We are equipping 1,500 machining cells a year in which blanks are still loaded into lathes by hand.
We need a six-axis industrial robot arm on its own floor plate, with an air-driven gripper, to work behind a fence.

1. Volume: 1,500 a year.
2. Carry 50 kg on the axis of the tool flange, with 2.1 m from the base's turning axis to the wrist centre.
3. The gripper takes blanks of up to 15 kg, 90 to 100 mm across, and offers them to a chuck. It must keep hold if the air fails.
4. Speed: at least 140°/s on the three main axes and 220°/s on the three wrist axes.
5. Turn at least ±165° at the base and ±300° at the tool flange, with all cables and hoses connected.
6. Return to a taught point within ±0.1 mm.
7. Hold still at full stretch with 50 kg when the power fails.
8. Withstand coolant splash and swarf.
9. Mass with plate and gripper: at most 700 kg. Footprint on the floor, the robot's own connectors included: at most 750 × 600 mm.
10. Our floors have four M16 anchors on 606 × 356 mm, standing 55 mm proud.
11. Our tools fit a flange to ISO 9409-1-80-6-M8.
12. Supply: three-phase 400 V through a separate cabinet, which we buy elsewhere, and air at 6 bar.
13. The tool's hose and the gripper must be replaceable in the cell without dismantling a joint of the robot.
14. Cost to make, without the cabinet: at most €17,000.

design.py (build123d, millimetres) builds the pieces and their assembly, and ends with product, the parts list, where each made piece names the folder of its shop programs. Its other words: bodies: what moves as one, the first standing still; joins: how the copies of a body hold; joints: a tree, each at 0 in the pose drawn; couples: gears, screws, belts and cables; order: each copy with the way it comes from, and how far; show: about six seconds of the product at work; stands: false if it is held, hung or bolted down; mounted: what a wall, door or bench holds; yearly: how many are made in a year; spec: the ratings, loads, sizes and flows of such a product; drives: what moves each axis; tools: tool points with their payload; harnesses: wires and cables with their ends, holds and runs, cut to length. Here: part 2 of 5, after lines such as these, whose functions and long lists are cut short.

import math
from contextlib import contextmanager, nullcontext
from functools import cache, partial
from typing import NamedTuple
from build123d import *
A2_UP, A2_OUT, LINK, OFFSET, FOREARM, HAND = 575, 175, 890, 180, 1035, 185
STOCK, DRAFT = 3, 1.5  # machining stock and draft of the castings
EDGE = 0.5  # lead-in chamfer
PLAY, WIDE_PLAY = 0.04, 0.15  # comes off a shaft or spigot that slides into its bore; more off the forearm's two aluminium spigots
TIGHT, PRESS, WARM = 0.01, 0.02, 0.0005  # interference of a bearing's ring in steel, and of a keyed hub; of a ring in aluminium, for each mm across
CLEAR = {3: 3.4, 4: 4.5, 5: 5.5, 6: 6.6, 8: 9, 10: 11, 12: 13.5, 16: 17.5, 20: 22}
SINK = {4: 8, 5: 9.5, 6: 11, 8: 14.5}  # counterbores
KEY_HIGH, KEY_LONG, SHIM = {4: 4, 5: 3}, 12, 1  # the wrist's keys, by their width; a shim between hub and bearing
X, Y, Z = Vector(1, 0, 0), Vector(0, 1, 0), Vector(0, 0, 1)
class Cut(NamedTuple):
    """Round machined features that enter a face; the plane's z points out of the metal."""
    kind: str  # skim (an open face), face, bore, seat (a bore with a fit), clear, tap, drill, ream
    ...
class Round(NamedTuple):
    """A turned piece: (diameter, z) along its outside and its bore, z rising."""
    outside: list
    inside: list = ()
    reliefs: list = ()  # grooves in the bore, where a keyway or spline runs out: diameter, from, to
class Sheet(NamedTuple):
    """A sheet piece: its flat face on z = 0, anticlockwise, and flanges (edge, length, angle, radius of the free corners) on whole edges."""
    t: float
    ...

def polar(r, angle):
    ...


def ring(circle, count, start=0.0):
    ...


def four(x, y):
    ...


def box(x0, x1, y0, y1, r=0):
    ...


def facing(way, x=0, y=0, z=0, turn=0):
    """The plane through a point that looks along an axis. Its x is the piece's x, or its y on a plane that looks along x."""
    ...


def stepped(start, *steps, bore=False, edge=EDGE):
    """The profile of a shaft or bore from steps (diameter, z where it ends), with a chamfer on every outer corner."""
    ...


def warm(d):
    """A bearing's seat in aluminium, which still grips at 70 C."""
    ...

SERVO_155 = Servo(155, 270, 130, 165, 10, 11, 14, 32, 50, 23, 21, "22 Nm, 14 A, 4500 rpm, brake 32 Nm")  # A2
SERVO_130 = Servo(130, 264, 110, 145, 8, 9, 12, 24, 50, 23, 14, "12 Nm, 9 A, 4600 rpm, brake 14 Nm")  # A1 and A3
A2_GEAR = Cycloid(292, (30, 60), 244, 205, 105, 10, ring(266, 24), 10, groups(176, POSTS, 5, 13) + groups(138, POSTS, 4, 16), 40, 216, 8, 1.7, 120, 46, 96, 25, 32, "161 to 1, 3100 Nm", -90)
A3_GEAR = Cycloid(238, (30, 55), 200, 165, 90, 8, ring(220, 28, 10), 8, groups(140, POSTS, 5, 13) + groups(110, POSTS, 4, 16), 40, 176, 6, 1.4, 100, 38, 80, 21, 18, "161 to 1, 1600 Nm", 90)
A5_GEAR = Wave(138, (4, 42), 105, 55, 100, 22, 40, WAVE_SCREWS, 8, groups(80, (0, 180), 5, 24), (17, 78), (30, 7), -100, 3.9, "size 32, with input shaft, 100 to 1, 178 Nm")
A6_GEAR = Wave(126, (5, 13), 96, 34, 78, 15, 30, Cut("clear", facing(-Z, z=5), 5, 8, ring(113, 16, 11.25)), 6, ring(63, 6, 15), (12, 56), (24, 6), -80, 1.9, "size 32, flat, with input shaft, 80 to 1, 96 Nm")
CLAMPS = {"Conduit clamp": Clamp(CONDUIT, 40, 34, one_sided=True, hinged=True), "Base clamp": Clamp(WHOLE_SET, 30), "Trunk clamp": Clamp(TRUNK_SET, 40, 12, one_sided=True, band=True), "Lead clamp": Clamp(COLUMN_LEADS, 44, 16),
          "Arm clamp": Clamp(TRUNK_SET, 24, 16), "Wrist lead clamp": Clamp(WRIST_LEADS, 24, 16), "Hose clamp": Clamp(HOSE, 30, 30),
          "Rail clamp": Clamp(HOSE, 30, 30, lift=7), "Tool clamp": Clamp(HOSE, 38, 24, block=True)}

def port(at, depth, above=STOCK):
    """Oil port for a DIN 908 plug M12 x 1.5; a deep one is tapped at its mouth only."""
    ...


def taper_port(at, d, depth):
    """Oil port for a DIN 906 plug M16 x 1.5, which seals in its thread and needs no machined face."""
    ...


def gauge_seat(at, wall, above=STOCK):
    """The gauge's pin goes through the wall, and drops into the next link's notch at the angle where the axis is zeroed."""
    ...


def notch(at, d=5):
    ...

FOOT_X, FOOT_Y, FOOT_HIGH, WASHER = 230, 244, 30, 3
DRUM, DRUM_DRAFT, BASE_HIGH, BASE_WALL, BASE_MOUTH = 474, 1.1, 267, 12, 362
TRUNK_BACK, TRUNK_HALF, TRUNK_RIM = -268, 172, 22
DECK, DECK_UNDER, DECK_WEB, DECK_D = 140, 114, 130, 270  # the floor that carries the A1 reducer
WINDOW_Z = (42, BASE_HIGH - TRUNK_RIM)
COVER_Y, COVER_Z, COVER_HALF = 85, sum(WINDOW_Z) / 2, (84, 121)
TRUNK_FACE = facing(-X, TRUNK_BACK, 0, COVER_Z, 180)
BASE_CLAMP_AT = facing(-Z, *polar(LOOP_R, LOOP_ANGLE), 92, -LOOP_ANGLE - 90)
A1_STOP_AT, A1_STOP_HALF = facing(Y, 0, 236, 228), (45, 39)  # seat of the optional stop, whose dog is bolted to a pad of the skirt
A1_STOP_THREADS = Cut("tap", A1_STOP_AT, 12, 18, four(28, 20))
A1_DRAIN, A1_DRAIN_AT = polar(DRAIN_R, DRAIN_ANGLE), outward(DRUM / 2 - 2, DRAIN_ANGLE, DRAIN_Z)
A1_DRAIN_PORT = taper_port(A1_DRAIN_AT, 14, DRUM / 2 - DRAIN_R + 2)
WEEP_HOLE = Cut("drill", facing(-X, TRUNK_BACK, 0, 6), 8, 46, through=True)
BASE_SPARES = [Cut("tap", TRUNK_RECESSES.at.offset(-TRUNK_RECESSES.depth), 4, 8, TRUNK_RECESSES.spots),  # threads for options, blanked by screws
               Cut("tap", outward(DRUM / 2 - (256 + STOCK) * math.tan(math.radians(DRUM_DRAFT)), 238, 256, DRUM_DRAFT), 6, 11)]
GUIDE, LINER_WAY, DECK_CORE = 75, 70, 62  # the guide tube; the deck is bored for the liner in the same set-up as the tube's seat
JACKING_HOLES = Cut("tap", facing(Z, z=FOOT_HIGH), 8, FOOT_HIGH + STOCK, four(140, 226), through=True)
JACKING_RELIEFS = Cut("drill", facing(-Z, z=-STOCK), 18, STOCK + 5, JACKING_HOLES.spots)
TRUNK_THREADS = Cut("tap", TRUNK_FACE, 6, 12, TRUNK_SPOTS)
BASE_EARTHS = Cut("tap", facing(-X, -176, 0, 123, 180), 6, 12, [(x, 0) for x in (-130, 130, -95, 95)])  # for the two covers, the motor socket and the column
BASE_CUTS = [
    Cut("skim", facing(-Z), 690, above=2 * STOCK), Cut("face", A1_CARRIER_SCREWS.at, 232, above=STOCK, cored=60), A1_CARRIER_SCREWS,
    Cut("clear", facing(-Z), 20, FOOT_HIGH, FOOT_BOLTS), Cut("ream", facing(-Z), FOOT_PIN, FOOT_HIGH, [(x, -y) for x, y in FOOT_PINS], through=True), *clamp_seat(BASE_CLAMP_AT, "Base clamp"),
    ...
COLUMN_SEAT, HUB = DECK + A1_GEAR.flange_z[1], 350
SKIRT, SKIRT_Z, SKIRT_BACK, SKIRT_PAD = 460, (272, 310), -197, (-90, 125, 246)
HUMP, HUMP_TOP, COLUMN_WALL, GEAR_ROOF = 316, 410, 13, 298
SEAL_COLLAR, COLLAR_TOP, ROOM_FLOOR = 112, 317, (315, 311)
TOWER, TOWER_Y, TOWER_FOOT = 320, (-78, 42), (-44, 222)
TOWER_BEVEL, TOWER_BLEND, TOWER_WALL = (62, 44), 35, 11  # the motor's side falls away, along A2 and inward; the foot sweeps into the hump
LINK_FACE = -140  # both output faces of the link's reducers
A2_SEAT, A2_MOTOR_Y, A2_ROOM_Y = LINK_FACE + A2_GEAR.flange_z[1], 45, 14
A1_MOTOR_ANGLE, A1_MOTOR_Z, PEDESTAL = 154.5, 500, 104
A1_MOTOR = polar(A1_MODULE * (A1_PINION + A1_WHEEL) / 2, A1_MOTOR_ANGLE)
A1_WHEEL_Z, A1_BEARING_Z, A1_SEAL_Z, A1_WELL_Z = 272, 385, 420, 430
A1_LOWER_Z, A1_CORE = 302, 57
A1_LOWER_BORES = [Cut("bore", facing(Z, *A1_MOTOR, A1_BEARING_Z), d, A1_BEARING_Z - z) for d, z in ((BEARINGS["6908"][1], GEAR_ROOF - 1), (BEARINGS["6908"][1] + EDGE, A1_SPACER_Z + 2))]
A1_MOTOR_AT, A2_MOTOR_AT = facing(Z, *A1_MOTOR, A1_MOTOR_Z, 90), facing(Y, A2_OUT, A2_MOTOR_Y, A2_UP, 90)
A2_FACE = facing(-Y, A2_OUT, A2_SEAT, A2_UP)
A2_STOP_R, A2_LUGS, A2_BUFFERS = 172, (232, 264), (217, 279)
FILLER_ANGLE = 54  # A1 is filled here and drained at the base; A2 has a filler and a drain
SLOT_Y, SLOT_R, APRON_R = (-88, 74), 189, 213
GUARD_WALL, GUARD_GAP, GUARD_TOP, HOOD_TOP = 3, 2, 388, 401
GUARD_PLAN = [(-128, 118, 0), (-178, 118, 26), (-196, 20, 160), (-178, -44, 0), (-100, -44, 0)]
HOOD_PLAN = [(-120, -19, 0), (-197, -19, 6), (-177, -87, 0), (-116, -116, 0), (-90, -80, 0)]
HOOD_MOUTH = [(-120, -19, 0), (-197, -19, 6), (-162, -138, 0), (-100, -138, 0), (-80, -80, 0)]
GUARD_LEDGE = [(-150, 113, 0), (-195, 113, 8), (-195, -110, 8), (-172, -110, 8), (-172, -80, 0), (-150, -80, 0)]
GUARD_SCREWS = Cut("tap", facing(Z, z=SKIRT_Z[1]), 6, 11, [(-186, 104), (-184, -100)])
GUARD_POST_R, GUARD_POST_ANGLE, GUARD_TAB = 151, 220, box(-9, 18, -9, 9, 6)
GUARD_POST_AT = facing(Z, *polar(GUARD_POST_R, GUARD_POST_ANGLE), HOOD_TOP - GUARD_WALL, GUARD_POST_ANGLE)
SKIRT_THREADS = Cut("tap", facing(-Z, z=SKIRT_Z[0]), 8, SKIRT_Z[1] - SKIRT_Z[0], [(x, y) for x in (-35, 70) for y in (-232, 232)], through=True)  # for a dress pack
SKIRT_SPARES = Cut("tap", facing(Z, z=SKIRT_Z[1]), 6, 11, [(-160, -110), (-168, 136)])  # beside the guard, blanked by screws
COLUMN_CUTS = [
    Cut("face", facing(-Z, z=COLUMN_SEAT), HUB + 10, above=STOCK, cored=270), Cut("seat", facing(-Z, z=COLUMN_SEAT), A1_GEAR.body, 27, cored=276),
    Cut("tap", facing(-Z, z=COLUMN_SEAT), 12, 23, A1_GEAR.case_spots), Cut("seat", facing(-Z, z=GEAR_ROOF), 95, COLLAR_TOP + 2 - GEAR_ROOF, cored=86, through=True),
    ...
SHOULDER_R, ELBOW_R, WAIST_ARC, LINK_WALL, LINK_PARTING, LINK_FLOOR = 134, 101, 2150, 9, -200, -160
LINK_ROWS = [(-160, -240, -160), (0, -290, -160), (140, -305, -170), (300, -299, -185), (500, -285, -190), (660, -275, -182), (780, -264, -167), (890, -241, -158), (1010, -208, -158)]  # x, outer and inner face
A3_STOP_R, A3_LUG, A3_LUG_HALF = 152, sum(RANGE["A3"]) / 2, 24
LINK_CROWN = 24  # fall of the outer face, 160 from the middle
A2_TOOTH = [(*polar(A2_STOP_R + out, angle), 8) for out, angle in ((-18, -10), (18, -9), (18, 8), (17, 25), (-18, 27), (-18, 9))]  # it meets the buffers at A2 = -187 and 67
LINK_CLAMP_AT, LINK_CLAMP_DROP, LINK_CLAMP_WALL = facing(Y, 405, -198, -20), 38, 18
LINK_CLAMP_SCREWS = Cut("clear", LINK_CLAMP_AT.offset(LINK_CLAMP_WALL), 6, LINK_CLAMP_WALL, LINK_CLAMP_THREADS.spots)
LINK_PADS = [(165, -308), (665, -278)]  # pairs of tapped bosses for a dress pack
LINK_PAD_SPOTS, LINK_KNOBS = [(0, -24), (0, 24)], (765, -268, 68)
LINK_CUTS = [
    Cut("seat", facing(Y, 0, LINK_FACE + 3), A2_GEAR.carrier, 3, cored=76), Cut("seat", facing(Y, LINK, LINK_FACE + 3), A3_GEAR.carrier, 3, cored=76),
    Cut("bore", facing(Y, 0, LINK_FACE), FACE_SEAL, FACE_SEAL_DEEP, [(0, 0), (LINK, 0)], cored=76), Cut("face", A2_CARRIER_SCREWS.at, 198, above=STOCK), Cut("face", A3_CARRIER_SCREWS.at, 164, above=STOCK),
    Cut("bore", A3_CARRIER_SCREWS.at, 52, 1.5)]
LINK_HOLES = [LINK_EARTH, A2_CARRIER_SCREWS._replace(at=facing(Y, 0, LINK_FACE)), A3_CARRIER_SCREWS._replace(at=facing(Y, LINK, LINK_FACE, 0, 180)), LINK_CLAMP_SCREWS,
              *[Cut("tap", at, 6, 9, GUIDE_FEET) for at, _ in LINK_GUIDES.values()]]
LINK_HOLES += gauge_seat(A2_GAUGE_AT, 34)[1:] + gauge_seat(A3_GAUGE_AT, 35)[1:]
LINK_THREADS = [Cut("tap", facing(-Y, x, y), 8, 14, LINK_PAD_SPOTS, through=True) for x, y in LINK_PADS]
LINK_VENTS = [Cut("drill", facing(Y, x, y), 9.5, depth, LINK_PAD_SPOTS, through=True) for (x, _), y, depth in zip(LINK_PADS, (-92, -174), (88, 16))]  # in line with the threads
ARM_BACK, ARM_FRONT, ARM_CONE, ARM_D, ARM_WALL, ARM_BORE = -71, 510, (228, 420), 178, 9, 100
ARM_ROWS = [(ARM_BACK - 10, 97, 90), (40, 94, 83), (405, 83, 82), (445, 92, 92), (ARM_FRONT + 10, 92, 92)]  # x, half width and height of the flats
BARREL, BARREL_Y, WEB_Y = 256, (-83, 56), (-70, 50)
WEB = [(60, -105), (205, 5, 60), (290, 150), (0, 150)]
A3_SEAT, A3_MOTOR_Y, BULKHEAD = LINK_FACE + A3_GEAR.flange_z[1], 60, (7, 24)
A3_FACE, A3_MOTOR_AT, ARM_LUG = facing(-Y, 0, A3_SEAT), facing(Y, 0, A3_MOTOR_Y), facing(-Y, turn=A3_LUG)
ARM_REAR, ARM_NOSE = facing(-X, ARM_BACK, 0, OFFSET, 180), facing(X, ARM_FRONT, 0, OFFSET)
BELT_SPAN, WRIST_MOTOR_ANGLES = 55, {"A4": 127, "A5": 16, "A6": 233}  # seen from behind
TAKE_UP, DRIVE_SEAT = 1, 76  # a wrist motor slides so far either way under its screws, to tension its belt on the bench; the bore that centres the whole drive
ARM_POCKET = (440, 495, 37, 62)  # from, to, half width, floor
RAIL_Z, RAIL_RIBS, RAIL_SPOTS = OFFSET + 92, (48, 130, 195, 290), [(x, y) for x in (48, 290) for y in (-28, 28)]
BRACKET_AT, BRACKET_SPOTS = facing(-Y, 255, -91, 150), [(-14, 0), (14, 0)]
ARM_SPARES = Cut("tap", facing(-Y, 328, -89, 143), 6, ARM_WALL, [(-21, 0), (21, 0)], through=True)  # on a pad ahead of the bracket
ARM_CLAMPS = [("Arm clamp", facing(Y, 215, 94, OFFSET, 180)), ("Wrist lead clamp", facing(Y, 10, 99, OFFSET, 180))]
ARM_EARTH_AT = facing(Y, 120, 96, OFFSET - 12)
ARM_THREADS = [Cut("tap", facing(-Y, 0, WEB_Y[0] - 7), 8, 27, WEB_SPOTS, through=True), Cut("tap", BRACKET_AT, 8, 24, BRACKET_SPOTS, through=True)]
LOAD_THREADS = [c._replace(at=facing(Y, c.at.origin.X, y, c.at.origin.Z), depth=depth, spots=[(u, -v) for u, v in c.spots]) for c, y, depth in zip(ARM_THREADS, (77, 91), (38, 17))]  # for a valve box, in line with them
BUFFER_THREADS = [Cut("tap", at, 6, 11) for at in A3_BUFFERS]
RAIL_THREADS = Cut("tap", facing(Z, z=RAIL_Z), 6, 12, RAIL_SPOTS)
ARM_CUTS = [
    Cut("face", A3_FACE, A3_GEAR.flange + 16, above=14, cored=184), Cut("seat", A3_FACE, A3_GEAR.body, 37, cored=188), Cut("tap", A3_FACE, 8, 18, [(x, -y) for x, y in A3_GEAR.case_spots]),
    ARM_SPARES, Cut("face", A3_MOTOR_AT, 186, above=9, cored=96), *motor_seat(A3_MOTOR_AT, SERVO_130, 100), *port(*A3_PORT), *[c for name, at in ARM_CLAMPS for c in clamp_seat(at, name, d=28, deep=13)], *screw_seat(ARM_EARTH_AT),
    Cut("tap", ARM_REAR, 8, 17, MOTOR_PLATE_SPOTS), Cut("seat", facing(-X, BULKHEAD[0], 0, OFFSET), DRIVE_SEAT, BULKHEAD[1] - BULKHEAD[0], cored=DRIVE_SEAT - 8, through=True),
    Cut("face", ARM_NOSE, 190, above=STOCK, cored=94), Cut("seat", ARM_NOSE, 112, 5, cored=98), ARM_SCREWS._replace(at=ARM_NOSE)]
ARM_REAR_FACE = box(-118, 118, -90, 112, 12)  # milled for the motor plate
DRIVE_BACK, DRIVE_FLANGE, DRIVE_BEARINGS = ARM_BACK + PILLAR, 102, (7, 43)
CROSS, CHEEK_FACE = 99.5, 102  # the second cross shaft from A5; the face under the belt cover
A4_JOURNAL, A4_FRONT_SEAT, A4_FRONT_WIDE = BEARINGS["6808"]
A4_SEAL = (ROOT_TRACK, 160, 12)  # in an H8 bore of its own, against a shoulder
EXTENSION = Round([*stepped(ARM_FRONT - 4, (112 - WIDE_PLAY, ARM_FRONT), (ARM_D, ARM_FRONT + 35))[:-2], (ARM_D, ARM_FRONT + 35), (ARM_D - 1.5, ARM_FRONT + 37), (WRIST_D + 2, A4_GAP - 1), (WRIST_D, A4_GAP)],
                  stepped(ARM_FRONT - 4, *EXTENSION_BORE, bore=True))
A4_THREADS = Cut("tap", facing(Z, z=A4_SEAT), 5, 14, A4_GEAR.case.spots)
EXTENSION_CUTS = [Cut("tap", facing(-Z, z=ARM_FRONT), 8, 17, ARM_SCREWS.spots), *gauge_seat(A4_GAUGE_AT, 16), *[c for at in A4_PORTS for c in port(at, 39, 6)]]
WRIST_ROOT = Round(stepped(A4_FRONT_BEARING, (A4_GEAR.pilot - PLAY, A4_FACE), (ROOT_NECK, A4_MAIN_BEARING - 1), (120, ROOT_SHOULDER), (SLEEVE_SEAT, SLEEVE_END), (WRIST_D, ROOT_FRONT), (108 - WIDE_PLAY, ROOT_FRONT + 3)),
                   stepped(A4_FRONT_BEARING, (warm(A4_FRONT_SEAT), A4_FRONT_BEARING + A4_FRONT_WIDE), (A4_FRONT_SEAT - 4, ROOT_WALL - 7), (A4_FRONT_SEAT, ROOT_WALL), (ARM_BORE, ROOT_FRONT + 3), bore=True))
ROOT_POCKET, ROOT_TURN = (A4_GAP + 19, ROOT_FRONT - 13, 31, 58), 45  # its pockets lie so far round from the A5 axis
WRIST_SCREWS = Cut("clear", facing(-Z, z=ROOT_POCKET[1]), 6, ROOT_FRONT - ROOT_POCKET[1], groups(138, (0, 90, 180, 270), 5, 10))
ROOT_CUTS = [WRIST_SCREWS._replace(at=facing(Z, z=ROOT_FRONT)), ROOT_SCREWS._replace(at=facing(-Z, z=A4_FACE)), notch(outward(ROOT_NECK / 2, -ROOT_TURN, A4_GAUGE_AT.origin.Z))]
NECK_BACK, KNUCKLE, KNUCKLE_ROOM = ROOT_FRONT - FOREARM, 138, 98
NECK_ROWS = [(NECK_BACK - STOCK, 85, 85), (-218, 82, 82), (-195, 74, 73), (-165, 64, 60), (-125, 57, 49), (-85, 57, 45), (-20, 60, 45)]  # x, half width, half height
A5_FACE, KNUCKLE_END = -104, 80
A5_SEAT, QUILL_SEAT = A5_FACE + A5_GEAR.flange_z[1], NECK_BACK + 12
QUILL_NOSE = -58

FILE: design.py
QUILL_SCREWS = Cut("clear", facing(-Z, z=QUILL_SEAT - 8), 5, 8, ring(83, 4, 45))
SHAFT_COLLAR = Round(stepped(0, (25, 1), (34, 12)), stepped(0, (20, 12), bore=True))
SHAFT_COLLAR_SCREW = Cut("tap", facing(Y, 0, 17, 6.5), 4, 8, through=True)
TRUNNION_SPOTS, TRUNNION_D, TRUNNION_SEAT, MITRE_BACK = ring(57, 4, 45), 70, 45, 32.5  # MITRE_BACK: from an A6 gear's apex to its bearing
CARTRIDGES = {"Trunnion": KNUCKLE_END, "Cross shaft housing": CHEEK_FACE - 12}  # where each one's flange bears
A5_PORTS = [facing(Z, 0, y, KNUCKLE / 2 - 6) for y in (10, 42)]  # each wrist gear has two: turned up, they fill and vent; turned down, they drain
WRIST_CUTS = [
    Cut("face", facing(-X, NECK_BACK), 184, above=STOCK, cored=56), Cut("seat", facing(-X, NECK_BACK), 108, QUILL_SEAT - NECK_BACK, cored=58), Cut("seat", facing(-X, QUILL_SEAT), 68, 44, cored=58),
    Cut("tap", facing(-X, NECK_BACK, turn=ROOT_TURN), 6, 14, WRIST_SCREWS.spots), Cut("tap", facing(-X, QUILL_SEAT), 5, 10, QUILL_SCREWS.spots),
    Cut("face", facing(-Y, 0, A5_SEAT), KNUCKLE + 4, above=STOCK, cored=92), Cut("seat", facing(-Y, 0, A5_SEAT), A5_GEAR.spigot, 18, cored=96), Cut("tap", facing(-Y, 0, A5_SEAT), 5, 14, A5_GEAR.case.spots),
    Cut("face", facing(Y, 0, KNUCKLE_END), KNUCKLE + 4, above=STOCK, cored=34), Cut("seat", facing(Y, 0, KNUCKLE_END), TRUNNION_SEAT, 20, cored=36, through=True), Cut("tap", facing(Y, 0, KNUCKLE_END), 5, 11, TRUNNION_SPOTS),
    *[c for at in A5_PORTS for c in port(at, 16, 7)]]


class Mitre(NamedTuple):
    """Bought mitre gear of a matched pair, with ground Zerol teeth: the cones' apex at the origin, the hub toward +z, a gap on +x. The gears are"""
    module: float
    teeth: int
    wide: float
    hub: float
    back: float  # the thrust holds it against a shim, which is chosen to set the mesh
    shaft: int
    seats: list = ()  # steps ahead of the keyed bore


MITRES = {"A5 mitre pinion": Mitre(3, 20, 10, 34, -QUILL_NOSE - SHIM, 20, [(25, MITRE_BACK), (21 - TIGHT, MITRE_BACK + 5), (19, MITRE_BACK + 8.5)]), "A5 mitre wheel": Mitre(3, 20, 10, 34, 40, 17),
          "A6 mitre gear": Mitre(2.5, 16, 8, 23, MITRE_BACK - SHIM, 12)}  # the slight lengthwise curve of the teeth is left out

FORK_TOP, FORK_R, MOUTH, MOUTH_R, NECK_ROOM, NOSE = -150, 68, (A5_FACE, KNUCKLE_END + 3), 72, 46.5, 126
A6_FACE = HAND - 12
A6_SEAT, COVER_END_R, BELT_COVER_HIGH = A6_FACE - A6_GEAR.flange_z[1], 52, 28
# The fork's sections across A5: y, the radius round A5, and the middle and radius of the round front
FORK_ROWS = [(FORK_TOP - 4, 48, 84, 13), (-147, 58, 90, 25), (-135, 65, 95, 36), (-118, 68, 98, 44), (-96, 68, 99, 50), (-68, 68, 99, 54), (-35, 68, 98, 56), (0, 68, 97, 56), (36, 68, 97, 56),
             (72, 68, 98, 55), (CHEEK_FACE + STOCK + 1, FORK_R, CROSS, COVER_END_R)]
MOUTH_BEVEL = [(42, (46, MOUTH[0] + 2, MOUTH[1] - 4, 12, 12)), (74, (112, MOUTH[0] - 10, MOUTH[1] + 2, 76, 30))]  # the mouth flares on both sides: z; its front, top and bottom, and two radii
DIMPLE_AT, DIMPLE = Plane((141, -104, -18), (0.3, 1, 0), (1, -0.3, -0.45)), [(-25, -21, 9), (34, -12, 9), (34, 12, 9), (-25, 21, 9)]
CAP, CAP_SEAT = 106, FORK_TOP + 12
FORK_CAP = Round(stepped(CAP_SEAT - A5_FACE - 5, (A5_GEAR.pilot - PLAY, 0), (CAP - 2, 13), edge=1))
CAP_SCREWS = Cut("clear", facing(Z, z=13), 8, 13, A5_GEAR.spots, sink=8)
CHEEK = facing(Y, 0, CHEEK_FACE)
BELT_TRACK, IDLER, IDLER_THROW = 5, (CROSS / 2, 34), 2  # an idler on an eccentric takes up 0.5 to 1.7 of the transfer belt's length
ECCENTRIC = Round(stepped(0, (17, BELT_TRACK + 0.5), (12, BELT_TRACK + 11)))
ECCENTRIC_SCREW = Cut("clear", facing(Z, z=BELT_TRACK + 11), 5, BELT_TRACK + 11, [(IDLER_THROW, 0)])
ECCENTRIC_CUTS = [ECCENTRIC_SCREW, Cut("drill", facing(-X, -8.5, 0, 2.8), 2.5, 5)]  # and a hole for the pin that turns it
IDLER_SCREW = (IDLER[0] + IDLER_THROW, IDLER[1])
BELT_COVER_SPOTS = [polar(FORK_R - 11, a) for a in (90, 150, 210, 270)] + [(CROSS + x, y) for x, y in (polar(COVER_END_R - 10, a) for a in (-85, -30, 30, 85))]
BELT_COVER_SCREWS = Cut("clear", facing(Z, z=BELT_COVER_HIGH), 5, BELT_COVER_HIGH, BELT_COVER_SPOTS, sink=BELT_COVER_HIGH - 7)
BELT_COVER_CUTS = [Cut("skim", facing(-Z, CROSS / 2 - 10), 240, above=STOCK), BELT_COVER_SCREWS]
A5_GAUGE_AT, A6_PORTS = facing(-Y, 66, FORK_TOP + 10), [facing(Z, CROSS + 24, y, 54) for y in (-58, 48)]
FORK_CUTS = [
    Cut("skim", facing(Y, CROSS / 2 - 10, CHEEK_FACE), 260, above=STOCK), Cut("seat", CHEEK, warm(90), 10, cored=78), Cut("tap", CHEEK, 5, 12, [*BELT_COVER_SPOTS, IDLER_SCREW]),
    Cut("bore", CHEEK, TRUNNION_D + 1, 12, [(CROSS, 0)], cored=36), Cut("seat", facing(Y, CROSS, CHEEK_FACE - 12), TRUNNION_SEAT, 26, cored=36), Cut("tap", facing(Y, CROSS, CHEEK_FACE - 12), 5, 11, TRUNNION_SPOTS),
    Cut("bore", facing(-Y, 0, FORK_TOP), CAP, CAP_SEAT - FORK_TOP, above=1), Cut("seat", facing(-Y, 0, CAP_SEAT), A5_GEAR.pilot, A5_FACE - CAP_SEAT + STOCK, through=True),
    Cut("clear", facing(-Y, 0, CAP_SEAT), 8, A5_FACE - CAP_SEAT + STOCK, A5_GEAR.spots), *gauge_seat(A5_GAUGE_AT, A5_FACE - A5_GAUGE_AT.origin.Y - 1, 11), *[c for at in A6_PORTS for c in taper_port(at, 10, 48)],
    Cut("face", facing(X, A6_SEAT), NOSE + 8, above=STOCK, cored=44), Cut("seat", facing(X, A6_SEAT), A6_GEAR.spigot, 25, cored=46), Cut("tap", facing(X, A6_SEAT), 5, 14, A6_GEAR.case.spots)]
FLANGE_THICK = HAND - A6_FACE
TOOL_FLANGE = Round(stepped(-FLANGE_THICK - 3, (A6_GEAR.pilot - PLAY, -FLANGE_THICK), (100, 0)), stepped(-FLANGE_THICK - 3, (22, -6), (50, 0), bore=True))  # ISO 9409-1-80-6-M8
TOOL_SPOTS, TOOL_PIN = ring(80, 6), [polar(40, 30)]
FLANGE_SCREWS = Cut("clear", facing(Z), 6, FLANGE_THICK, A6_GEAR.spots, sink=6.5)
TOOL_FLANGE_CUTS = [FLANGE_SCREWS, Cut("tap", facing(Z), 8, FLANGE_THICK, TOOL_SPOTS, through=True), Cut("ream", facing(Z), 8, FLANGE_THICK, TOOL_PIN, through=True)]
A6_MARK = notch(facing(X, 50, 0, -FLANGE_THICK / 2), 2)  # at A6 = 0 it lines up with the notch of the unit's case

# ---------------------------------------------------------------- tool: z out of the flange, the gripper hangs along x
# With A5 bent beyond 75 degrees, A6 can swing this long gripper into the forearm: its programs must keep out of there.
BRACKET_HALF, BRACKET_THICK, BRACKET_HEEL, BRACKET_END = 50, 26, (58, 84, -20), 172
BRACKET_SIDE = [(-BRACKET_HALF, 0), (BRACKET_HEEL[0], 0, 12), (BRACKET_HEEL[1], BRACKET_HEEL[2], 12), (BRACKET_END, BRACKET_HEEL[2]), (BRACKET_END, BRACKET_THICK), (-BRACKET_HALF, BRACKET_THICK)]
GRIPPER_AT = facing(X, BRACKET_END, 0, 3, 90)  # x of this plane is the way that the jaws run
TOOL_SCREWS = Cut("clear", facing(Z, z=BRACKET_THICK), 8, BRACKET_THICK, TOOL_SPOTS, sink=7)
TOOL_CLAMP_AT, HOSE_GUARD_AT = facing(Z, 90, 14, BRACKET_THICK), facing(-Y, 0, -22, BRACKET_THICK)
# A clear cover over the hose's end: its foot is folded outward, its roof and lip over the hose.
HOSE_GUARD = Sheet(4, [(30, 8), (78, 8), (78, 18, 3), (74, 24, 6), (80, 80, 3), (94, 80), (103, 122), (103, 130, 3), (88, 130, 3), (84, 124), (30, 76), (20, 76, 6), (8, 28, 5), (30, 18, 5)],
                   flanges=[(0, 20, 90, 5), (5, 30, -90, 5), (9, 44, -90, 8)])
HOSE_GUARD_SCREWS = Cut("clear", facing(Y, 0, HOSE_GUARD.t), 6, HOSE_GUARD.t, [(x, -19) for x in (40, 68)])
GRIPPER_PLATE_THICK = 26
GRIPPER_PLATE = Round(stepped(0, (150, GRIPPER_PLATE_THICK), edge=1))
GRIPPER_PLATE_SCREWS = Cut("clear", facing(Z, z=GRIPPER_PLATE_THICK), 8, GRIPPER_PLATE_THICK, four(12, 32), sink=11)
GRIPPER_SCREWS = Cut("clear", facing(-Z), 8, GRIPPER_PLATE_THICK, four(46, 26), sink=11)
TOOL_BRACKET_CUTS = [TOOL_SCREWS, Cut("tap", TOOL_CLAMP_AT, 6, 12, CLAMPS["Tool clamp"].feet), Cut("seat", facing(-Z), 50, 5), Cut("ream", facing(-Z), 8, 11, [(x, -y) for x, y in TOOL_PIN]),
                     Cut("tap", GRIPPER_AT, 8, 17, GRIPPER_PLATE_SCREWS.spots), Cut("tap", facing(Z, *HOSE_GUARD_AT.origin), 6, 12, HOSE_GUARD_SCREWS.spots)]
CENTRING_RING = Round(stepped(-6, (50 - PLAY, 4.8)), stepped(-6, (40, 4.8), bore=True))
GRIPPER_HIGH, GRIPPER_HALF, STROKE, SLIDE_Z, SLIDE_HALF, JAW_X = 104, 78, 16, 76, 18, 100
AIR_PORTS, GRIPPER_SOCKET = [(68, -16, 18), (68, 16, 18)], (68, 0, 32)
SWITCH, SWITCH_LONG, SWITCH_GROOVES = 9, 68, four(22, 54)


class Block(NamedTuple):
    """A milled block of the gripper's fingers: its outline, and the heights between which it stands."""
    corners: list
    z: tuple
    cuts: list
    slot: Plane = None  # the floor of a key slot in its side


# The front finger is long, with a hard tip, a rest pad and the blade; the rear one is short, with a soft pad opposite them.
FINGER_SPOTS, FINGER_ROOT, JAW_Z, PAD_JAW_Z = [(113, 0), (130, 0)], GRIPPER_HIGH + 2, (146, 184), (130, 154)  # the fingers pass 2 clear of the gripper's body
JAW_BLOCK_END, JAW_BLOCK_HALF, FACET_X, FACET = 150, 28, 120, 16
JAW_BLOCK_SIDE = [(JAW_X, -JAW_BLOCK_HALF, 2), (FACET_X, -JAW_BLOCK_HALF, 2), (JAW_BLOCK_END, (JAW_BLOCK_END - FACET_X) * math.tan(math.radians(FACET)) - JAW_BLOCK_HALF, 2)]
JAW_BLOCK_SCREWS = Cut("clear", facing(X, JAW_BLOCK_END, 0, SLIDE_Z), 6, JAW_BLOCK_END - JAW_X, four(11, 11), sink=10)
FACET_HOLES = [Cut("drill", Plane(Vector(FACET_X, side * JAW_BLOCK_HALF, SLIDE_Z) + Vector(polar(15, -side * FACET)), Z, Vector(polar(1, side * (90 - FACET)))), 6, 4, [(-19, 0), (21, 0), (0, -9), (0, 9)]) for side in (1, -1)]  # for stop pins
JAW_SCREWS = Cut("clear", facing(Z, z=JAW_Z[1]), 8, JAW_Z[1] - JAW_Z[0], FINGER_SPOTS, sink=14)
PAD_JAW_SCREWS = Cut("clear", facing(Z, z=PAD_JAW_Z[1]), 8, PAD_JAW_Z[1] - PAD_JAW_Z[0], FINGER_SPOTS, sink=9)
JAW_NOSE, GRIP_PAD, KEY_SLOT, KEY_SLOT_DEEP = 54, (50, 26, 14), box(-17, 17, -5, 5, 4.5), 3
JAW_SIDE = [(JAW_NOSE, -11, 2), (68, -20, 3), (124, -20, 3), (140, -14, 3)]
PAD_AT, TIP_AT, REST_AT = facing(-X, 90, 0, 146), facing(-X, JAW_NOSE, 0, 168), facing(-X, JAW_NOSE, 0, 153)
BLADE_AT, BLADE_SPOTS = facing(-Y, 0, -20, 160), [(76, 0), (97, 0)]
JAW_STOP, PAD_JAW_STOP = Cut("tap", facing(Y, 88, 20, 170), 12, 13), Cut("tap", facing(-Y, 153, -20, 141), 6, 9)


def both_sides(side):
    return side + [(x, -y, r) for x, y, r in side[::-1]]


def finger(x0, x1, end):
    return Block(box(x0, x1, -17, 17, 3), (FINGER_ROOT, end), [Cut("clear", facing(Z, z=end), 8, end - FINGER_ROOT, FINGER_SPOTS)])


BLOCKS = {"Jaw block": Block(both_sides(JAW_BLOCK_SIDE), (51, FINGER_ROOT), [JAW_BLOCK_SCREWS, Cut("tap", facing(Z, z=FINGER_ROOT), 8, 19, FINGER_SPOTS), *FACET_HOLES]),
          "Finger": finger(80, 138, JAW_Z[0]), "Short finger": finger(96, 152, PAD_JAW_Z[0]),
          "Jaw": Block(both_sides(JAW_SIDE), JAW_Z, [JAW_SCREWS, Cut("tap", TIP_AT, 5, 10), Cut("tap", REST_AT, 5, 10), Cut("tap", BLADE_AT, 6, 10, BLADE_SPOTS), JAW_STOP]),
          "Pad jaw": Block(box(PAD_AT.origin.X, 161, -20, 20, 3), PAD_JAW_Z, [PAD_JAW_SCREWS, Cut("tap", PAD_AT, 6, 9), PAD_JAW_STOP], facing(-Y, 124, KEY_SLOT_DEEP - 20, 141))}
BLADE = Sheet(4, [(66, -10, 3), (108, -10, 3), (108, 26, 2), (116, 26), (116, 58), (110, 58), (66, 92, 3), (44, 92, 3), (46, 24, 3), (66, 24, 3)], [(*s, CLEAR[6]) for s in BLADE_SPOTS], flanges=[(3, 26, -90, 3)])

SEALS = {"A1 shaft seal": (40, 68, 8), "Guide tube seal": (GUIDE, 95, 10), "A4 seal": A4_SEAL, "A4 rear seal": (45, 62, 8), "A4 front seal": (A4_JOURNAL, A4_FRONT_SEAT, 7),
         "A5 shaft seal": (20, 35, 7), "A6 shaft seal": (12, 19, 3), "Cross shaft seal": (12, 24, 7)}  # lip seals
DUST_LIPS = ("Guide tube seal", "A4 seal")  # their backs are open to the cell
SHIMS = {12: 14, 15: 19, 17: 20, 20: 26, 25: 28, 35: 42}  # bore: outside


# ================================================================ features
def rounded(corners):
    """Start, middle and end of each corner (x, y, radius) of an outline; a sharp corner has no middle."""
    out = []
    for k, (x, y, *r) in enumerate(corners):
        p = Vector(x, y)
        if not any(r):
            out.append((p, None, p))
            continue
        a, b = ((Vector(*corners[n % len(corners)][:2]) - p).normalized() for n in (k - 1, k + 1))
        half = math.radians(a.get_angle(b)) / 2
        out.append((p + a * (r[0] / math.tan(half)), p + (a + b).normalized() * (r[0] / math.sin(half) - r[0]), p + b * (r[0] / math.tan(half))))
    return out


def outline(corners, at=Plane.XY):
    """A sketch of lines with rounded corners."""
    points, edges = rounded(corners), []
    for (start, middle, end), (onward, _, _) in zip(points, points[1:] + points[:1]):
        if middle is not None:
            edges.append(Edge.make_three_point_arc(start, middle, end))
        if (onward - end).length > 1e-6:
            edges.append(Edge.make_line(end, onward))
    return at * Face(Wire(edges))


def teardrop(x0, r0, x1, r1, at=Plane.XY):
    """A sketch of two circles on the x axis and their tangents."""
    angle = math.degrees(math.acos((r0 - r1) / (x1 - x0)))
    a, b, c, d = (Vector(x, 0) + Vector(polar(r, s * angle)) for x, r, s in ((x0, r0, 1), (x0, r0, -1), (x1, r1, -1), (x1, r1, 1)))
    return at * Face(Wire([Edge.make_three_point_arc(a, (x0 - r0, 0), b), Edge.make_line(b, c), Edge.make_three_point_arc(c, (x1 + r1, 0), d), Edge.make_line(d, a)]))


def spun(profile, at=Plane.XY):
    """The solid that a profile of (diameter, z, corner radius) sweeps about a plane's z."""
    return at * Solid.revolve(outline([(d / 2, *rest) for d, *rest in profile], Plane.XZ), 360, Axis.Z)


def turn(profile, at=Plane.XY, mode=Mode.ADD):
    revolve(at * outline([(d / 2, *rest) for d, *rest in profile], Plane.XZ), Axis(at.origin, at.z_dir), mode=mode)


def boss(d, z0, z1, at=Plane.XY, spots=((0, 0),), bore=0, draft=0, mode=Mode.ADD):
    """Round bosses, tubes or holes from z0 to z1 over a plane."""
    tip = d - 2 * abs(z1 - z0) * math.tan(math.radians(draft))
    one = spun([(bore, z0), (d, z0), (tip, z1), (bore, z1)])
    add([at.location * Pos(*s) * one for s in spots], mode=mode)


def pad(corners, z0, z1, at=Plane.XY, draft=0, mode=Mode.ADD):
    extrude(outline(corners, at.offset(z0)), abs(z1 - z0), dir=at.z_dir * (z1 - z0), mode=mode) if not draft else add(drafted(corners, z0, z1, at, draft), mode=mode)


def inset(corners, by):
    """An anticlockwise outline, moved inward."""
    out = []
    for k, (x, y, *r) in enumerate(corners):
        p = Vector(x, y)
        a, b = (p - Vector(*corners[k - 1][:2])).normalized(), (Vector(*corners[(k + 1) % len(corners)][:2]) - p).normalized()
        q = p + Z.cross(a + b) * (by / (1 + a.dot(b)))
        out.append((q.X, q.Y, max(r[0] - math.copysign(by, a.cross(b).Z * by), 1) if any(r) else 0))
    return out


def drafted(corners, z0, z1, at=Plane.XY, draft=DRAFT):
    tip = inset(corners, abs(z1 - z0) * math.tan(math.radians(draft)))
    return Solid.make_loft([outline(c, at.offset(z)).outer_wire() for c, z in ((corners, z0), (tip, z1))], ruled=True)


def machine(cuts):
    """Takes faces, bores and holes off the piece that is being built."""
    for c in cuts:
        top, d = c.above, CLEAR[c.d] if c.kind == "clear" else c.d
        profile = [(0, top), (d, top), (d, -c.depth), (0, -c.depth)]
        if c.kind == "seat":
            profile[1:2] = [(d + 2 * EDGE, top), (d, -EDGE)]
        if c.sink:
            wide = SINK[c.d] if c.kind == "clear" else CLEAR[c.d]
            profile[1:2] = [(wide, top), (wide, -c.sink), (d, -c.sink)]
        if c.kind in ("tap", "ream") and not c.through:
            end = c.depth + (2.5 * c.pitch if c.kind == "tap" else 1)
            profile[-1:] = [(c.drill, -c.depth), (c.drill, -end), (0, -end - 0.3 * c.drill)]
        if c.kind == "drill" and not c.through:
            profile[-1] = (0, -c.depth - 0.3 * d)
        one = spun(profile)
        add([c.at.location * Pos(*s) * one for s in c.spots], mode=Mode.SUBTRACT)


def creases(shape, sharper=20):
    """The edges at which two faces meet at an angle."""
    sides = {}
    for face in shape.faces():
        for edge in face.edges():
            sides.setdefault(edge, []).append(face)
    return ShapeList(e for e, f in sides.items() if len(f) == 2 and f[0].normal_at(e @ 0.5).get_angle(f[1].normal_at(e @ 0.5)) > sharper)


def pocket_planes(origin, along, across, floor, start):
    """The floors of four screw pockets round an axis; x of each runs along it."""
    ways = [across.rotate(Axis((0, 0, 0), along), start + 90 * k) for k in range(4)]
    return [Plane(Vector(origin) + way * floor, along, way) for way in ways]


def pocket_outline(pocket):
    return box(pocket[0], pocket[1], -pocket[2] - 3, pocket[2] + 3, 6)


# ================================================================ castings
# Each has a skin, the room that its core leaves, and the machined piece.
@cache
def base_skin():
    with BuildPart() as skin:
        pad(box(-FOOT_X, FOOT_X, -FOOT_Y, FOOT_Y, 14), -STOCK, FOOT_HIGH, draft=2)
        fillet(skin.edges().group_by(Axis.Z)[-1], 4)
        with BuildPart() as drum:
            boss(DRUM, -STOCK, BASE_HIGH, draft=DRUM_DRAFT)
            pad(box(TRUNK_BACK - 5.9, -100, -TRUNK_HALF - 5, TRUNK_HALF + 5, 8), -STOCK, BASE_HIGH, draft=1.05)
            fillet(creases(drum.part).filter_by_position(Axis.Z, 50, 200), 25)
            fillet(drum.faces().sort_by(Axis.Z)[-1].edges(), 2)
        pad(box(-A1_STOP_HALF[0] - 4, A1_STOP_HALF[0] + 4, 200, A1_STOP_AT.origin.Y + 6, 6), FOOT_HIGH - 8, BASE_HIGH - 3, draft=1.05)
    return skin.part


@cache
def base_room():
    inner, roof = DRUM - 2 * BASE_WALL, BASE_HIGH - 16
    with BuildPart() as room:
        turn([(0, -10), (inner, -10), (inner - 4, DECK_UNDER + 2, 12), (240, DECK_UNDER + 2), (228, DECK_UNDER - STOCK), (DECK_CORE, DECK_UNDER - STOCK, 3), (DECK_CORE, DECK + 4), (DECK_D, DECK + 4, 3), (DECK_D + 6, DECK_WEB, 6),
              (inner - 5, DECK_WEB, 12), (inner - 10, roof, 12), (BASE_MOUTH, roof, 3), (BASE_MOUTH, BASE_HIGH + 10), (0, BASE_HIGH + 10)])
        pad(box(TRUNK_BACK + 20, -172, 12 - TRUNK_HALF, TRUNK_HALF - 12, 8), 16, roof)
        for side in (1, -1):
            pad(box(side * COVER_Y - 65, side * COVER_Y + 65, WINDOW_Z[0] - COVER_Z, WINDOW_Z[1] - COVER_Z, 10), -30, 20, TRUNK_FACE)
        boss(24, -30, 1, BASE_CLAMP_AT, CLAMPS["Base clamp"].feet, mode=Mode.SUBTRACT)
        boss(20, -22, 0, BASE_EARTHS.at, BASE_EARTHS.spots, mode=Mode.SUBTRACT)
        boss(26, -31, 0, A1_STOP_AT, A1_STOP_THREADS.spots, mode=Mode.SUBTRACT)
        boss(26, -114, 0, A1_DRAIN_AT, mode=Mode.SUBTRACT)
    return room.part


def make_base():
    with BuildPart() as base:
        add(base_skin())
        add(base_room(), mode=Mode.SUBTRACT)
        machine([JACKING_HOLES, JACKING_RELIEFS, Cut("skim", TRUNK_FACE, 500, above=3 * STOCK), TRUNK_THREADS, BASE_EARTHS, *BASE_CUTS])
        pad(box(-60, 60, -A1_STOP_HALF[1], A1_STOP_HALF[1]), 0, 10, A1_STOP_AT, mode=Mode.SUBTRACT)
        machine([A1_STOP_THREADS, *A1_DRAIN_PORT, WEEP_HOLE, *BASE_SPARES])
    return base.part


def tower_body(wall):
    """The tower, or with a wall the room inside it: seen along A2, a circle with tangents down to the skirt."""
    centre, r = Vector(A2_OUT, A2_UP), TOWER / 2 - wall
    feet = [Vector(x + side * wall, SKIRT_Z[1] - 10) for x, side in zip(TOWER_FOOT, (1, -1))]
    back, front = (centre + (f - centre).normalized().rotate(Axis.Z, s * math.degrees(math.acos(r / (f - centre).length))) * r for f, s in zip(feet, (-1, 1)))
    rim = [Edge.make_line(*feet), Edge.make_line(feet[1], front), Edge.make_three_point_arc(front, centre + Y * r, back), Edge.make_line(back, feet[0])]
    with BuildPart() as tower:
        extrude(facing(-Y, 0, TOWER_Y[0] + wall) * Face(Wire(rim)), TOWER_Y[1] - TOWER_Y[0] - 2 * wall, dir=Y)
        side = tower.faces().sort_by(Axis.Y)[-1]
        chamfer(side.edges().filter_by_position(Axis.Z, SKIRT_Z[1], 1000), *TOWER_BEVEL[::-1], reference=side)
        for k, radius in ((1, 40), (-1, 24), (0, 9)):
            fillet(creases(tower.part).filter_by_position(Axis.Z, SKIRT_Z[1], 1000).group_by(Axis.Y)[k], max(radius - wall, 5))
    return tower.part

@cache
def column_skin():
    with BuildPart() as skin:
        turn([(0, SKIRT_Z[1] - 10), (HUMP + 6, SKIRT_Z[1] - 10), (HUMP, HUMP_TOP, 12), (0, HUMP_TOP)])
        add(tower_body(0))
        fillet(creases(skin.part).filter_by_position(Axis.Z, SKIRT_Z[1], 1000), TOWER_BLEND)
        with BuildPart():
            pad(box(-PEDESTAL / 2, PEDESTAL / 2, -PEDESTAL / 2, PEDESTAL / 2, 22), SKIRT_Z[1] - 10 - A1_MOTOR_Z, -40, A1_MOTOR_AT)
        fillet(creases(skin.part).filter_by_position(Axis.Z, SKIRT_Z[1], HUMP_TOP + 1), 8)
        half = SERVO_130.square / 2 + 1
        loft([outline(box(-h, h, -h, h, r), A1_MOTOR_AT.offset(z)) for h, r, z in ((PEDESTAL / 2, 22, -40), (half, 10, -22), (half, 10, STOCK))], ruled=True)
        with BuildPart() as skirt:
            boss(SKIRT, *SKIRT_Z, draft=2)
            pad(box(*SKIRT_PAD[:2], -SKIRT_PAD[2] - STOCK, SKIRT_PAD[2] + STOCK, 10), *SKIRT_Z, draft=2)
            fillet(skirt.faces().sort_by(Axis.Z)[-1].edges(), 4)
            pad(box(-300, SKIRT_BACK - STOCK + 1, -200, 200), SKIRT_Z[1] + 1, SKIRT_Z[0] - 1, draft=DRAFT, mode=Mode.SUBTRACT)
            with BuildPart(mode=Mode.SUBTRACT):  # the slot
                pad(box(-300, -100, *SLOT_Y), SKIRT_Z[1] + 1, SKIRT_Z[0] - 1, draft=DRAFT)
                boss(2 * SLOT_R, SKIRT_Z[0] - 2, SKIRT_Z[1] + 2, draft=DRAFT, mode=Mode.SUBTRACT)
        pad(box(135, 178, -135, -70, 9), SKIRT_Z[1] - 5, 362, draft=4)  # lashing lug
        boss(HUB + 3, SKIRT_Z[0], COLUMN_SEAT - STOCK, draft=DRAFT)
        boss(A2_GEAR.flange + 4, -4, STOCK, A2_FACE)
        for lug, buffer in zip(A2_LUGS, A2_BUFFERS):  # the A2 stops: an ear for the buffer and a lug behind it
            pad(box(135, A2_STOP_R + 22, -44, 44, 14), -30, 0, facing(-Y, A2_OUT, TOWER_Y[0], A2_UP, (lug + buffer) / 2))
            pad(box(A2_STOP_R - 20, A2_STOP_R + 18, -26, 26, 7), -20, 52, facing(-Y, A2_OUT, TOWER_Y[0], A2_UP, lug), draft=3)
        half = SERVO_155.square / 2 + 1
        pad(box(-half, half, -half, half, 12), TOWER_Y[1] - A2_MOTOR_Y - 1, STOCK, A2_MOTOR_AT)
        with BuildPart():  # the cradle that shields the A2 motor from below
            turn([(232, -30), (270, -30), (254, 52, 4), (232, 52, 4)], A2_MOTOR_AT)
            pad([(-48, -40), (140, -40), (140, 60), (10, 60), (-46, 12, 40)], -150, 150, Plane(A2_MOTOR_AT.origin, -Z, X), mode=Mode.INTERSECT)
        pad(box(58, 70, 12, 88, 5), HUMP_TOP - 5, 522)  # and the rib under it
    return skin.part


@cache
def column_room():
    inner, roof = HUMP - 2 * COLUMN_WALL, HUMP_TOP - COLUMN_WALL
    with BuildPart() as room:
        turn([(0, COLLAR_TOP), (SEAL_COLLAR, COLLAR_TOP), (SEAL_COLLAR + 6, ROOM_FLOOR[0]), (inner, ROOM_FLOOR[1], 8), (inner, roof, 8), (0, roof)])  # the cable room
        for angle, half in ((200, 42), (96, 30)):  # its windows
            pad(box(-half, half, SKIRT_Z[1] + EDGE, roof - 4, 16), 120, 182, Plane((0, 0, 0), Vector(polar(1, angle + 90)), Vector(polar(1, angle))))
        pad(box(-PEDESTAL / 2 - 1, PEDESTAL / 2 + 1, -PEDESTAL / 2 - 1, PEDESTAL / 2 + 1, 23), -200, 0, A1_MOTOR_AT, mode=Mode.SUBTRACT)
        boss(22, -30, 5, GUARD_POST_AT, mode=Mode.SUBTRACT)
        turn([(0, 200), (278, 200), (278, 268, 4), (244, 268, 4), (244, GEAR_ROOF, 6), (88, GEAR_ROOF), (88, COLLAR_TOP + 5), (0, COLLAR_TOP + 5)])  # the A1 gear room
        turn([(0, 261), (64, 261, 4), (64, GEAR_ROOF + 1), (A1_CORE, GEAR_ROOF + 1), (A1_CORE, A1_WELL_Z), (84, A1_WELL_Z), (84, 520), (0, 520)], facing(Z, *A1_MOTOR))
        pad(box(100, 210, -13, 13, 10), 282, GEAR_ROOF - 2, facing(Z, turn=FILLER_ANGLE))  # oil way to the filler
        turn([(0, -100), (236, -100), (236, -4, 10), (216, A2_ROOM_Y, 8), (122, A2_ROOM_Y, 6), (122, 60), (0, 60)], facing(Y, A2_OUT, 0, A2_UP))  # the A2 gear room
        with BuildPart():  # the tower's foot is hollow
            add(tower_body(TOWER_WALL))
            pad(box(-100, 400, SKIRT_Z[1] + 6, A2_UP - 70), -100, 100, facing(-Y), mode=Mode.INTERSECT)
            turn([(0, -90), (292, -90), (292, -46, 6), (266, -38, 6), (260, 4, 20), (220, 40), (0, 40)], facing(Y, A2_OUT, 0, A2_UP), Mode.SUBTRACT)
    return room.part


def make_column():
    with BuildPart() as column:
        add(column_skin())
        add(column_room(), mode=Mode.SUBTRACT)
        machine([SKIRT_THREADS, SKIRT_SPARES, GUARD_SCREWS, *COLUMN_CUTS, *A1_LOWER_BORES])
    return column.part


def guard_body(wall):
    """The guard's wall and hood, or with a wall the room under them."""
    with BuildPart() as body:
        for plan, top in ((GUARD_PLAN, GUARD_TOP), (HOOD_MOUTH if wall else HOOD_PLAN, HOOD_TOP)):
            with BuildPart() as level:
                pad(inset(plan, wall) if wall else plan, SKIRT_Z[1], top - wall, draft=DRAFT)
                rim = level.edges().group_by(Axis.Z)[-1].filter_by(lambda e: e.center().X < -145 and e.center().Y > -90)
                fillet(rim, 2 * GUARD_WALL - wall)
    return body.part


@cache
def guard_room():
    """What the guard leaves free: the cables' way, the hump and the pedestal."""
    top, half = HOOD_TOP + 1, PEDESTAL / 2 + 2 * GUARD_GAP
    with BuildPart() as room:
        add(guard_body(GUARD_WALL))
        boss(HUMP + 5 * GUARD_GAP, SKIRT_Z[1], top, draft=DRAFT)
        pad(box(-half, half, -half, half, 26), SKIRT_Z[1], top, facing(Z, *A1_MOTOR), draft=DRAFT)
    return room.part


def make_cable_guard():
    low, ledge, outer, inner = SKIRT_Z[0] + 1, SKIRT_Z[1] + GUARD_WALL, 2 * APRON_R, 2 * (APRON_R - GUARD_WALL)
    with BuildPart() as guard:
        turn([(outer - 1, low), (outer, SKIRT_Z[1]), (outer, ledge - 2.5), (outer - 5, ledge), (HUMP, ledge), (HUMP, SKIRT_Z[1]), (inner - 2, SKIRT_Z[1]), (inner, SKIRT_Z[1] - 1), (inner + 1, low)])
        pad(box(-300, -100, SLOT_Y[0] + 1, SLOT_Y[1] - 1), ledge, low, draft=DRAFT, mode=Mode.INTERSECT)
        pad(GUARD_LEDGE, SKIRT_Z[1], ledge)
        add(guard_body(0))
        add(guard_room(), mode=Mode.SUBTRACT)
        pad(GUARD_TAB, 0, GUARD_WALL, GUARD_POST_AT)
        for at, spots in ((GUARD_SCREWS.at, GUARD_SCREWS.spots), (GUARD_POST_AT, [(0, 0)])):
            boss(CLEAR[6], 0, GUARD_WALL, at, spots, mode=Mode.SUBTRACT)
    return guard.part


def link_side(y, less):
    """The link seen along its axes: two circles and the arcs of its waist, less a wall or draft."""
    along = ((WAIST_ARC + SHOULDER_R) ** 2 - (WAIST_ARC + ELBOW_R) ** 2 + LINK ** 2) / (2 * LINK)
    across, elbow, edges, ends = math.sqrt((WAIST_ARC + SHOULDER_R) ** 2 - along ** 2), Vector(LINK, 0), [], []
    for side in (1, -1):
        centre = Vector(along, side * across)
        ends.append((centre.normalized() * (SHOULDER_R - less), elbow + (centre - elbow).normalized() * (ELBOW_R - less)))
        edges.append(Edge.make_three_point_arc(ends[-1][0], centre - Y * (side * (WAIST_ARC + less)), ends[-1][1]))
    edges += [Edge.make_three_point_arc(ends[0][k], (x, 0), ends[1][k]) for k, x in enumerate((less - SHOULDER_R, LINK + ELBOW_R - less))]
    return facing(-Y, 0, y) * Face(Wire(edges))


def link_body(wall):
    """The link's beam, or with a wall the room inside it."""
    sections = []
    for x, outer, inner in LINK_ROWS:
        a, b, c, d = (Vector(x, y, z) for y, z in ((outer + wall + LINK_CROWN, -160), (outer + wall + LINK_CROWN, 160), (inner - wall, 160), (inner - wall, -160)))
        sections.append(Face(Wire([Edge.make_three_point_arc(a, (x, outer + wall, 0), b), Edge.make_line(b, c), Edge.make_three_point_arc(c, (x, inner - wall + 6, 0), d), Edge.make_line(d, a)])))
    with BuildPart() as body:
        loft([link_side(y, wall + abs(y - LINK_PARTING) * math.tan(math.radians(DRAFT))) for y in (-130, LINK_PARTING, -320)], ruled=True)
        loft(sections, mode=Mode.INTERSECT)
        fillet(creases(body.part), 4 if wall else 8)
    return body.part


@cache
def link_skin():
    with BuildPart() as skin:
        add(link_body(0))
        boss(A2_GEAR.body - 4, -196, LINK_FACE + 3, facing(Y), draft=DRAFT)
        boss(A3_GEAR.body - 5, -190, LINK_FACE + 3, facing(Y, LINK), draft=DRAFT)
        add(link_mouth(-190, LINK_FLOOR + 7, 9, 8))
        boss(80, LINK_FACE + 4, LINK_FACE - 3, facing(Y), [(0, 0), (LINK, 0)], draft=20, mode=Mode.SUBTRACT)
        pad(A2_TOOTH, 182, 92, facing(-Y), draft=DRAFT)  # the lugs that meet the buffers
        pad([(LINK - A3_STOP_R + x, y, 8) for x, y in ((-20, -24), (20, -15), (20, 15), (-20, 24))], -180, -100, facing(Y), draft=3)
        for x, half in ((A2_STOP_R, 93), (LINK - A3_STOP_R, 76)):  # ribs that carry a blow on to the side walls
            pad(box(x - 10, x + 10, -half, half, 6), -181, LINK_FACE - 2, facing(Y), draft=3)
        for x, y in LINK_PADS:
            pad([(-17, -40, 11), (17, -40, 11), (7, 0, 20), (17, 40, 11), (-17, 40, 11), (-7, 0, 20)], -9, 0, facing(-Y, x, y), draft=8)
        boss(18, -10, 0, LINK_CLAMP_SCREWS.at, LINK_CLAMP_SCREWS.spots, draft=5)
        x, y, z = LINK_KNOBS
        boss(26, -16, 0, facing(-Y, x, y), [(0, z), (0, -z)], draft=15)
    return skin.part


def link_mouth(y0, y1, more0, more1):
    """The opening at the elbow."""
    return Solid.make_loft([teardrop(LINK - 76, 58 + more, LINK, 85 + more, facing(-Y, 0, y)).outer_wire() for y, more in ((y0, more0), (y1, more1))])


@cache
def link_room():
    floor = LINK_FLOOR - STOCK
    with BuildPart() as room:
        add(link_body(LINK_WALL))
        pad(box(40, LINK - 45, -150, 150), 100, 350, facing(-Y), mode=Mode.INTERSECT)
        pad(box(-15, 15, -33, 33, 6), 12, 0, LINK_CLAMP_AT, draft=5, mode=Mode.SUBTRACT)
        turn([(0, -floor), (222, -floor, 8), (236, -floor + 40), (238, 330), (0, 330)], facing(-Y))
        with BuildPart() as mouth:
            add(link_mouth(floor, -290, 0, 4))
            fillet(mouth.faces().sort_by(Axis.Y)[-1].edges(), 2)
    return room.part


def make_link_arm():
    with BuildPart() as link:
        add(link_skin())
        add(link_room(), mode=Mode.SUBTRACT)
        machine(LINK_THREADS + LINK_VENTS + LINK_CUTS + LINK_HOLES)
    return link.part


def arm_tube(wall):
    """The forearm's cone with its flats, or with a wall the room inside it."""
    back, front = (ARM_BACK + 22, ARM_POCKET[0] - 12) if wall else (ARM_BACK - STOCK, ARM_FRONT + STOCK)
    with BuildPart() as tube:
        turn([(0, back), (ARM_CONE[0] - 2 * wall, back), (ARM_D - 2 * wall, ARM_CONE[1]), (ARM_D - 2 * wall, front), (0, front)], facing(X, 0, 0, OFFSET))
        roofs = [[(w - wall, -130), (w - wall, h - wall - 3), (0, h - wall), (wall - w, h - wall - 3), (wall - w, -130)] for _, w, h in ARM_ROWS]
        loft([outline(roof, facing(X, row[0], 0, OFFSET)) for roof, row in zip(roofs, ARM_ROWS)], ruled=True, mode=Mode.INTERSECT)
    return tube.part


@cache
def arm_skin():
    with BuildPart() as skin:
        with BuildPart() as web:
            for y in WEB_Y:
                pad(WEB, 0, -y, facing(-Y), draft=2)
            fillet(creases(web.part).filter_by(lambda e: abs(e.center().Y) > 45 and e.center().X > 100 and e.center().Z < 140), 14)
        add(arm_tube(0))
        turn([(0, A3_SEAT - STOCK), (BARREL - 5, A3_SEAT - STOCK), (BARREL, 0), (BARREL - 4, BARREL_Y[1], 22), (0, BARREL_Y[1])], facing(Y))
        half = SERVO_130.square / 2 + 1
        pad(box(-half, half, -half, half, 12), -6, STOCK, A3_MOTOR_AT, draft=3)
        with BuildPart() as lug:  # the A3 stop, with a buffer on each flank
            halves = [A3_LUG_HALF + (112 - z) * math.tan(math.radians(DRAFT)) for z in (60, 128)]
            loft([outline(box(A3_STOP_R - back, A3_STOP_R + out, -half, half, 7), ARM_LUG.offset(z)) for half, (back, out, z) in zip(halves, ((22, 56, 60), (20, 28, 128)))], ruled=True)
            fillet(lug.faces().sort_by(Axis.Y)[0].edges(), 4)
        for holes in (ARM_THREADS[0], *LOAD_THREADS):  # a flat for each drill to start on
            boss(22, -10 if holes is LOAD_THREADS[1] else -36, 0, holes.at, holes.spots, draft=3)
        for x in RAIL_RIBS:
            for y in (-42, 42):
                pad(box(x - 13, x + 13, OFFSET + 60, RAIL_Z + STOCK, 4), 0, y, facing(-Y), draft=2)
        pad(box(-30, 30, -15, 15, 10), -14, 0, BRACKET_AT, draft=5)
        pad(box(-36, 36, -10, 10, 7), -15, 0, ARM_SPARES.at, draft=5)
        for name, at in ARM_CLAMPS:
            boss(26, -18, 2, at, CLAMPS[name].feet, draft=3)
        boss(22, -10, 2, ARM_EARTH_AT, draft=3)
        for at in pocket_planes((0, 0, OFFSET), X, Z, ARM_POCKET[3], 45):
            pad(pocket_outline(ARM_POCKET), 0, 30, at, mode=Mode.SUBTRACT)
    return skin.part


@cache
def arm_room():
    with BuildPart() as room:
        add(arm_tube(ARM_WALL))
        pad(inset(WEB, 14), -WEB_Y[1] + ARM_WALL, -WEB_Y[0] - 18, facing(-Y))
        boss(A3_GEAR.body + 14, -100, 100, facing(Y), mode=Mode.SUBTRACT)
        boss(BARREL - 10, -100, -56, facing(Y), mode=Mode.SUBTRACT)
        boss(300, *BULKHEAD, facing(X, 0, 0, OFFSET), mode=Mode.SUBTRACT)
        pad(box(-28, 28, -13, 13, 10), -24, 0, BRACKET_AT, mode=Mode.SUBTRACT)
        pad(box(-32, 32, -6, 14, 7), -ARM_WALL, -24, ARM_SPARES.at)  # this pad is cored out to the wall's thickness
        for name, at in ARM_CLAMPS:
            boss(22, -22, 0, at, CLAMPS[name].feet, mode=Mode.SUBTRACT)
        boss(18, -19, 0, ARM_EARTH_AT, mode=Mode.SUBTRACT)
        boss(DRIVE_SEAT - 2 * STOCK, BULKHEAD[0] - 5, BULKHEAD[1] + 5, facing(X, 0, 0, OFFSET))
        boss(ARM_BORE, 400, ARM_FRONT + 10, facing(X, 0, 0, OFFSET))
        for angle in WRIST_MOTOR_ANGLES.values():  # the way in for the wrist drive
            extrude(teardrop(0, DRIVE_FLANGE / 2 + 3, BELT_SPAN, 30, facing(-X, ARM_BACK + 30, 0, OFFSET, 180 + angle)), 36, dir=-X)
        turn([(0, -100), (190, -100), (190, 36, 8), (102, 36, 4), (102, 70), (0, 70)], facing(Y))  # the A3 gear room
    return room.part


def make_arm_housing():
    with BuildPart() as arm:
        add(arm_skin())
        add(arm_room(), mode=Mode.SUBTRACT)
        pad(ARM_REAR_FACE, 0, 30, ARM_REAR, mode=Mode.SUBTRACT)
        pad(box(0, ARM_POCKET[0], -60, 60), 0, 10, RAIL_THREADS.at, mode=Mode.SUBTRACT)
        machine([*ARM_THREADS, *LOAD_THREADS, *ARM_CUTS, RAIL_THREADS, *BUFFER_THREADS])
    return arm.part


def make_extension():
    return turned_piece(EXTENSION, [*EXTENSION_CUTS, A4_THREADS])


ROOT_POCKETS = pocket_planes((0, 0, 0), Z, X, ROOT_POCKET[3], 0)


def make_wrist_root():
    with BuildPart() as root:
        turn(section(WRIST_ROOT))
        for at in ROOT_POCKETS:
            pad(pocket_outline(ROOT_POCKET), 0, 30, at, mode=Mode.SUBTRACT)
        machine(ROOT_CUTS)
    return root.part


@cache
def wrist_skin():
    with BuildPart() as skin:
        for x, wide, high in NECK_ROWS:
            with BuildSketch(facing(X, x)):
                Ellipse(wide, high)
        loft()
        turn([(0, A5_SEAT - STOCK), (KNUCKLE, A5_SEAT - STOCK), (KNUCKLE, 62), (KNUCKLE - 14, KNUCKLE_END + STOCK), (0, KNUCKLE_END + STOCK)], facing(Y))
        fillet(creases(skin.part).filter_by(GeomType.BSPLINE).filter_by_position(Axis.X, -100, -10), 6)
    return skin.part


@cache
def wrist_room():
    with BuildPart() as room:
        turn([(0, NECK_BACK - 10), (60, NECK_BACK - 10), (60, QUILL_SEAT + 40), (96, QUILL_SEAT + 44, 8), (74, -130), (72, -20), (0, -20)], facing(X))
        turn([(0, -80), (KNUCKLE_ROOM, -80), (KNUCKLE_ROOM, KNUCKLE_END - 19, 10), (38, KNUCKLE_END - 19), (38, 100), (0, 100)], facing(Y))
    return room.part


def make_wrist_housing():
    with BuildPart() as housing:
        add(wrist_skin())
        add(wrist_room(), mode=Mode.SUBTRACT)
        machine(WRIST_CUTS)
    return housing.part


@cache
def fork_skin():
    with BuildPart() as skin:
        loft([teardrop(0, r, x, front, facing(Y, 0, y)) for y, r, x, front in FORK_ROWS])
        extrude(outline(box(-90, 200, FORK_TOP, CHEEK_FACE + STOCK)), 80, taper=1.1, both=True, mode=Mode.INTERSECT)
        turn([(0, 112), (NOSE - 30, 112), (NOSE, 130, 6), (NOSE, A6_SEAT + STOCK), (0, A6_SEAT + STOCK)], facing(X))
        for at in A6_PORTS:
            boss(28, -20, 0, at, draft=4)
    return skin.part
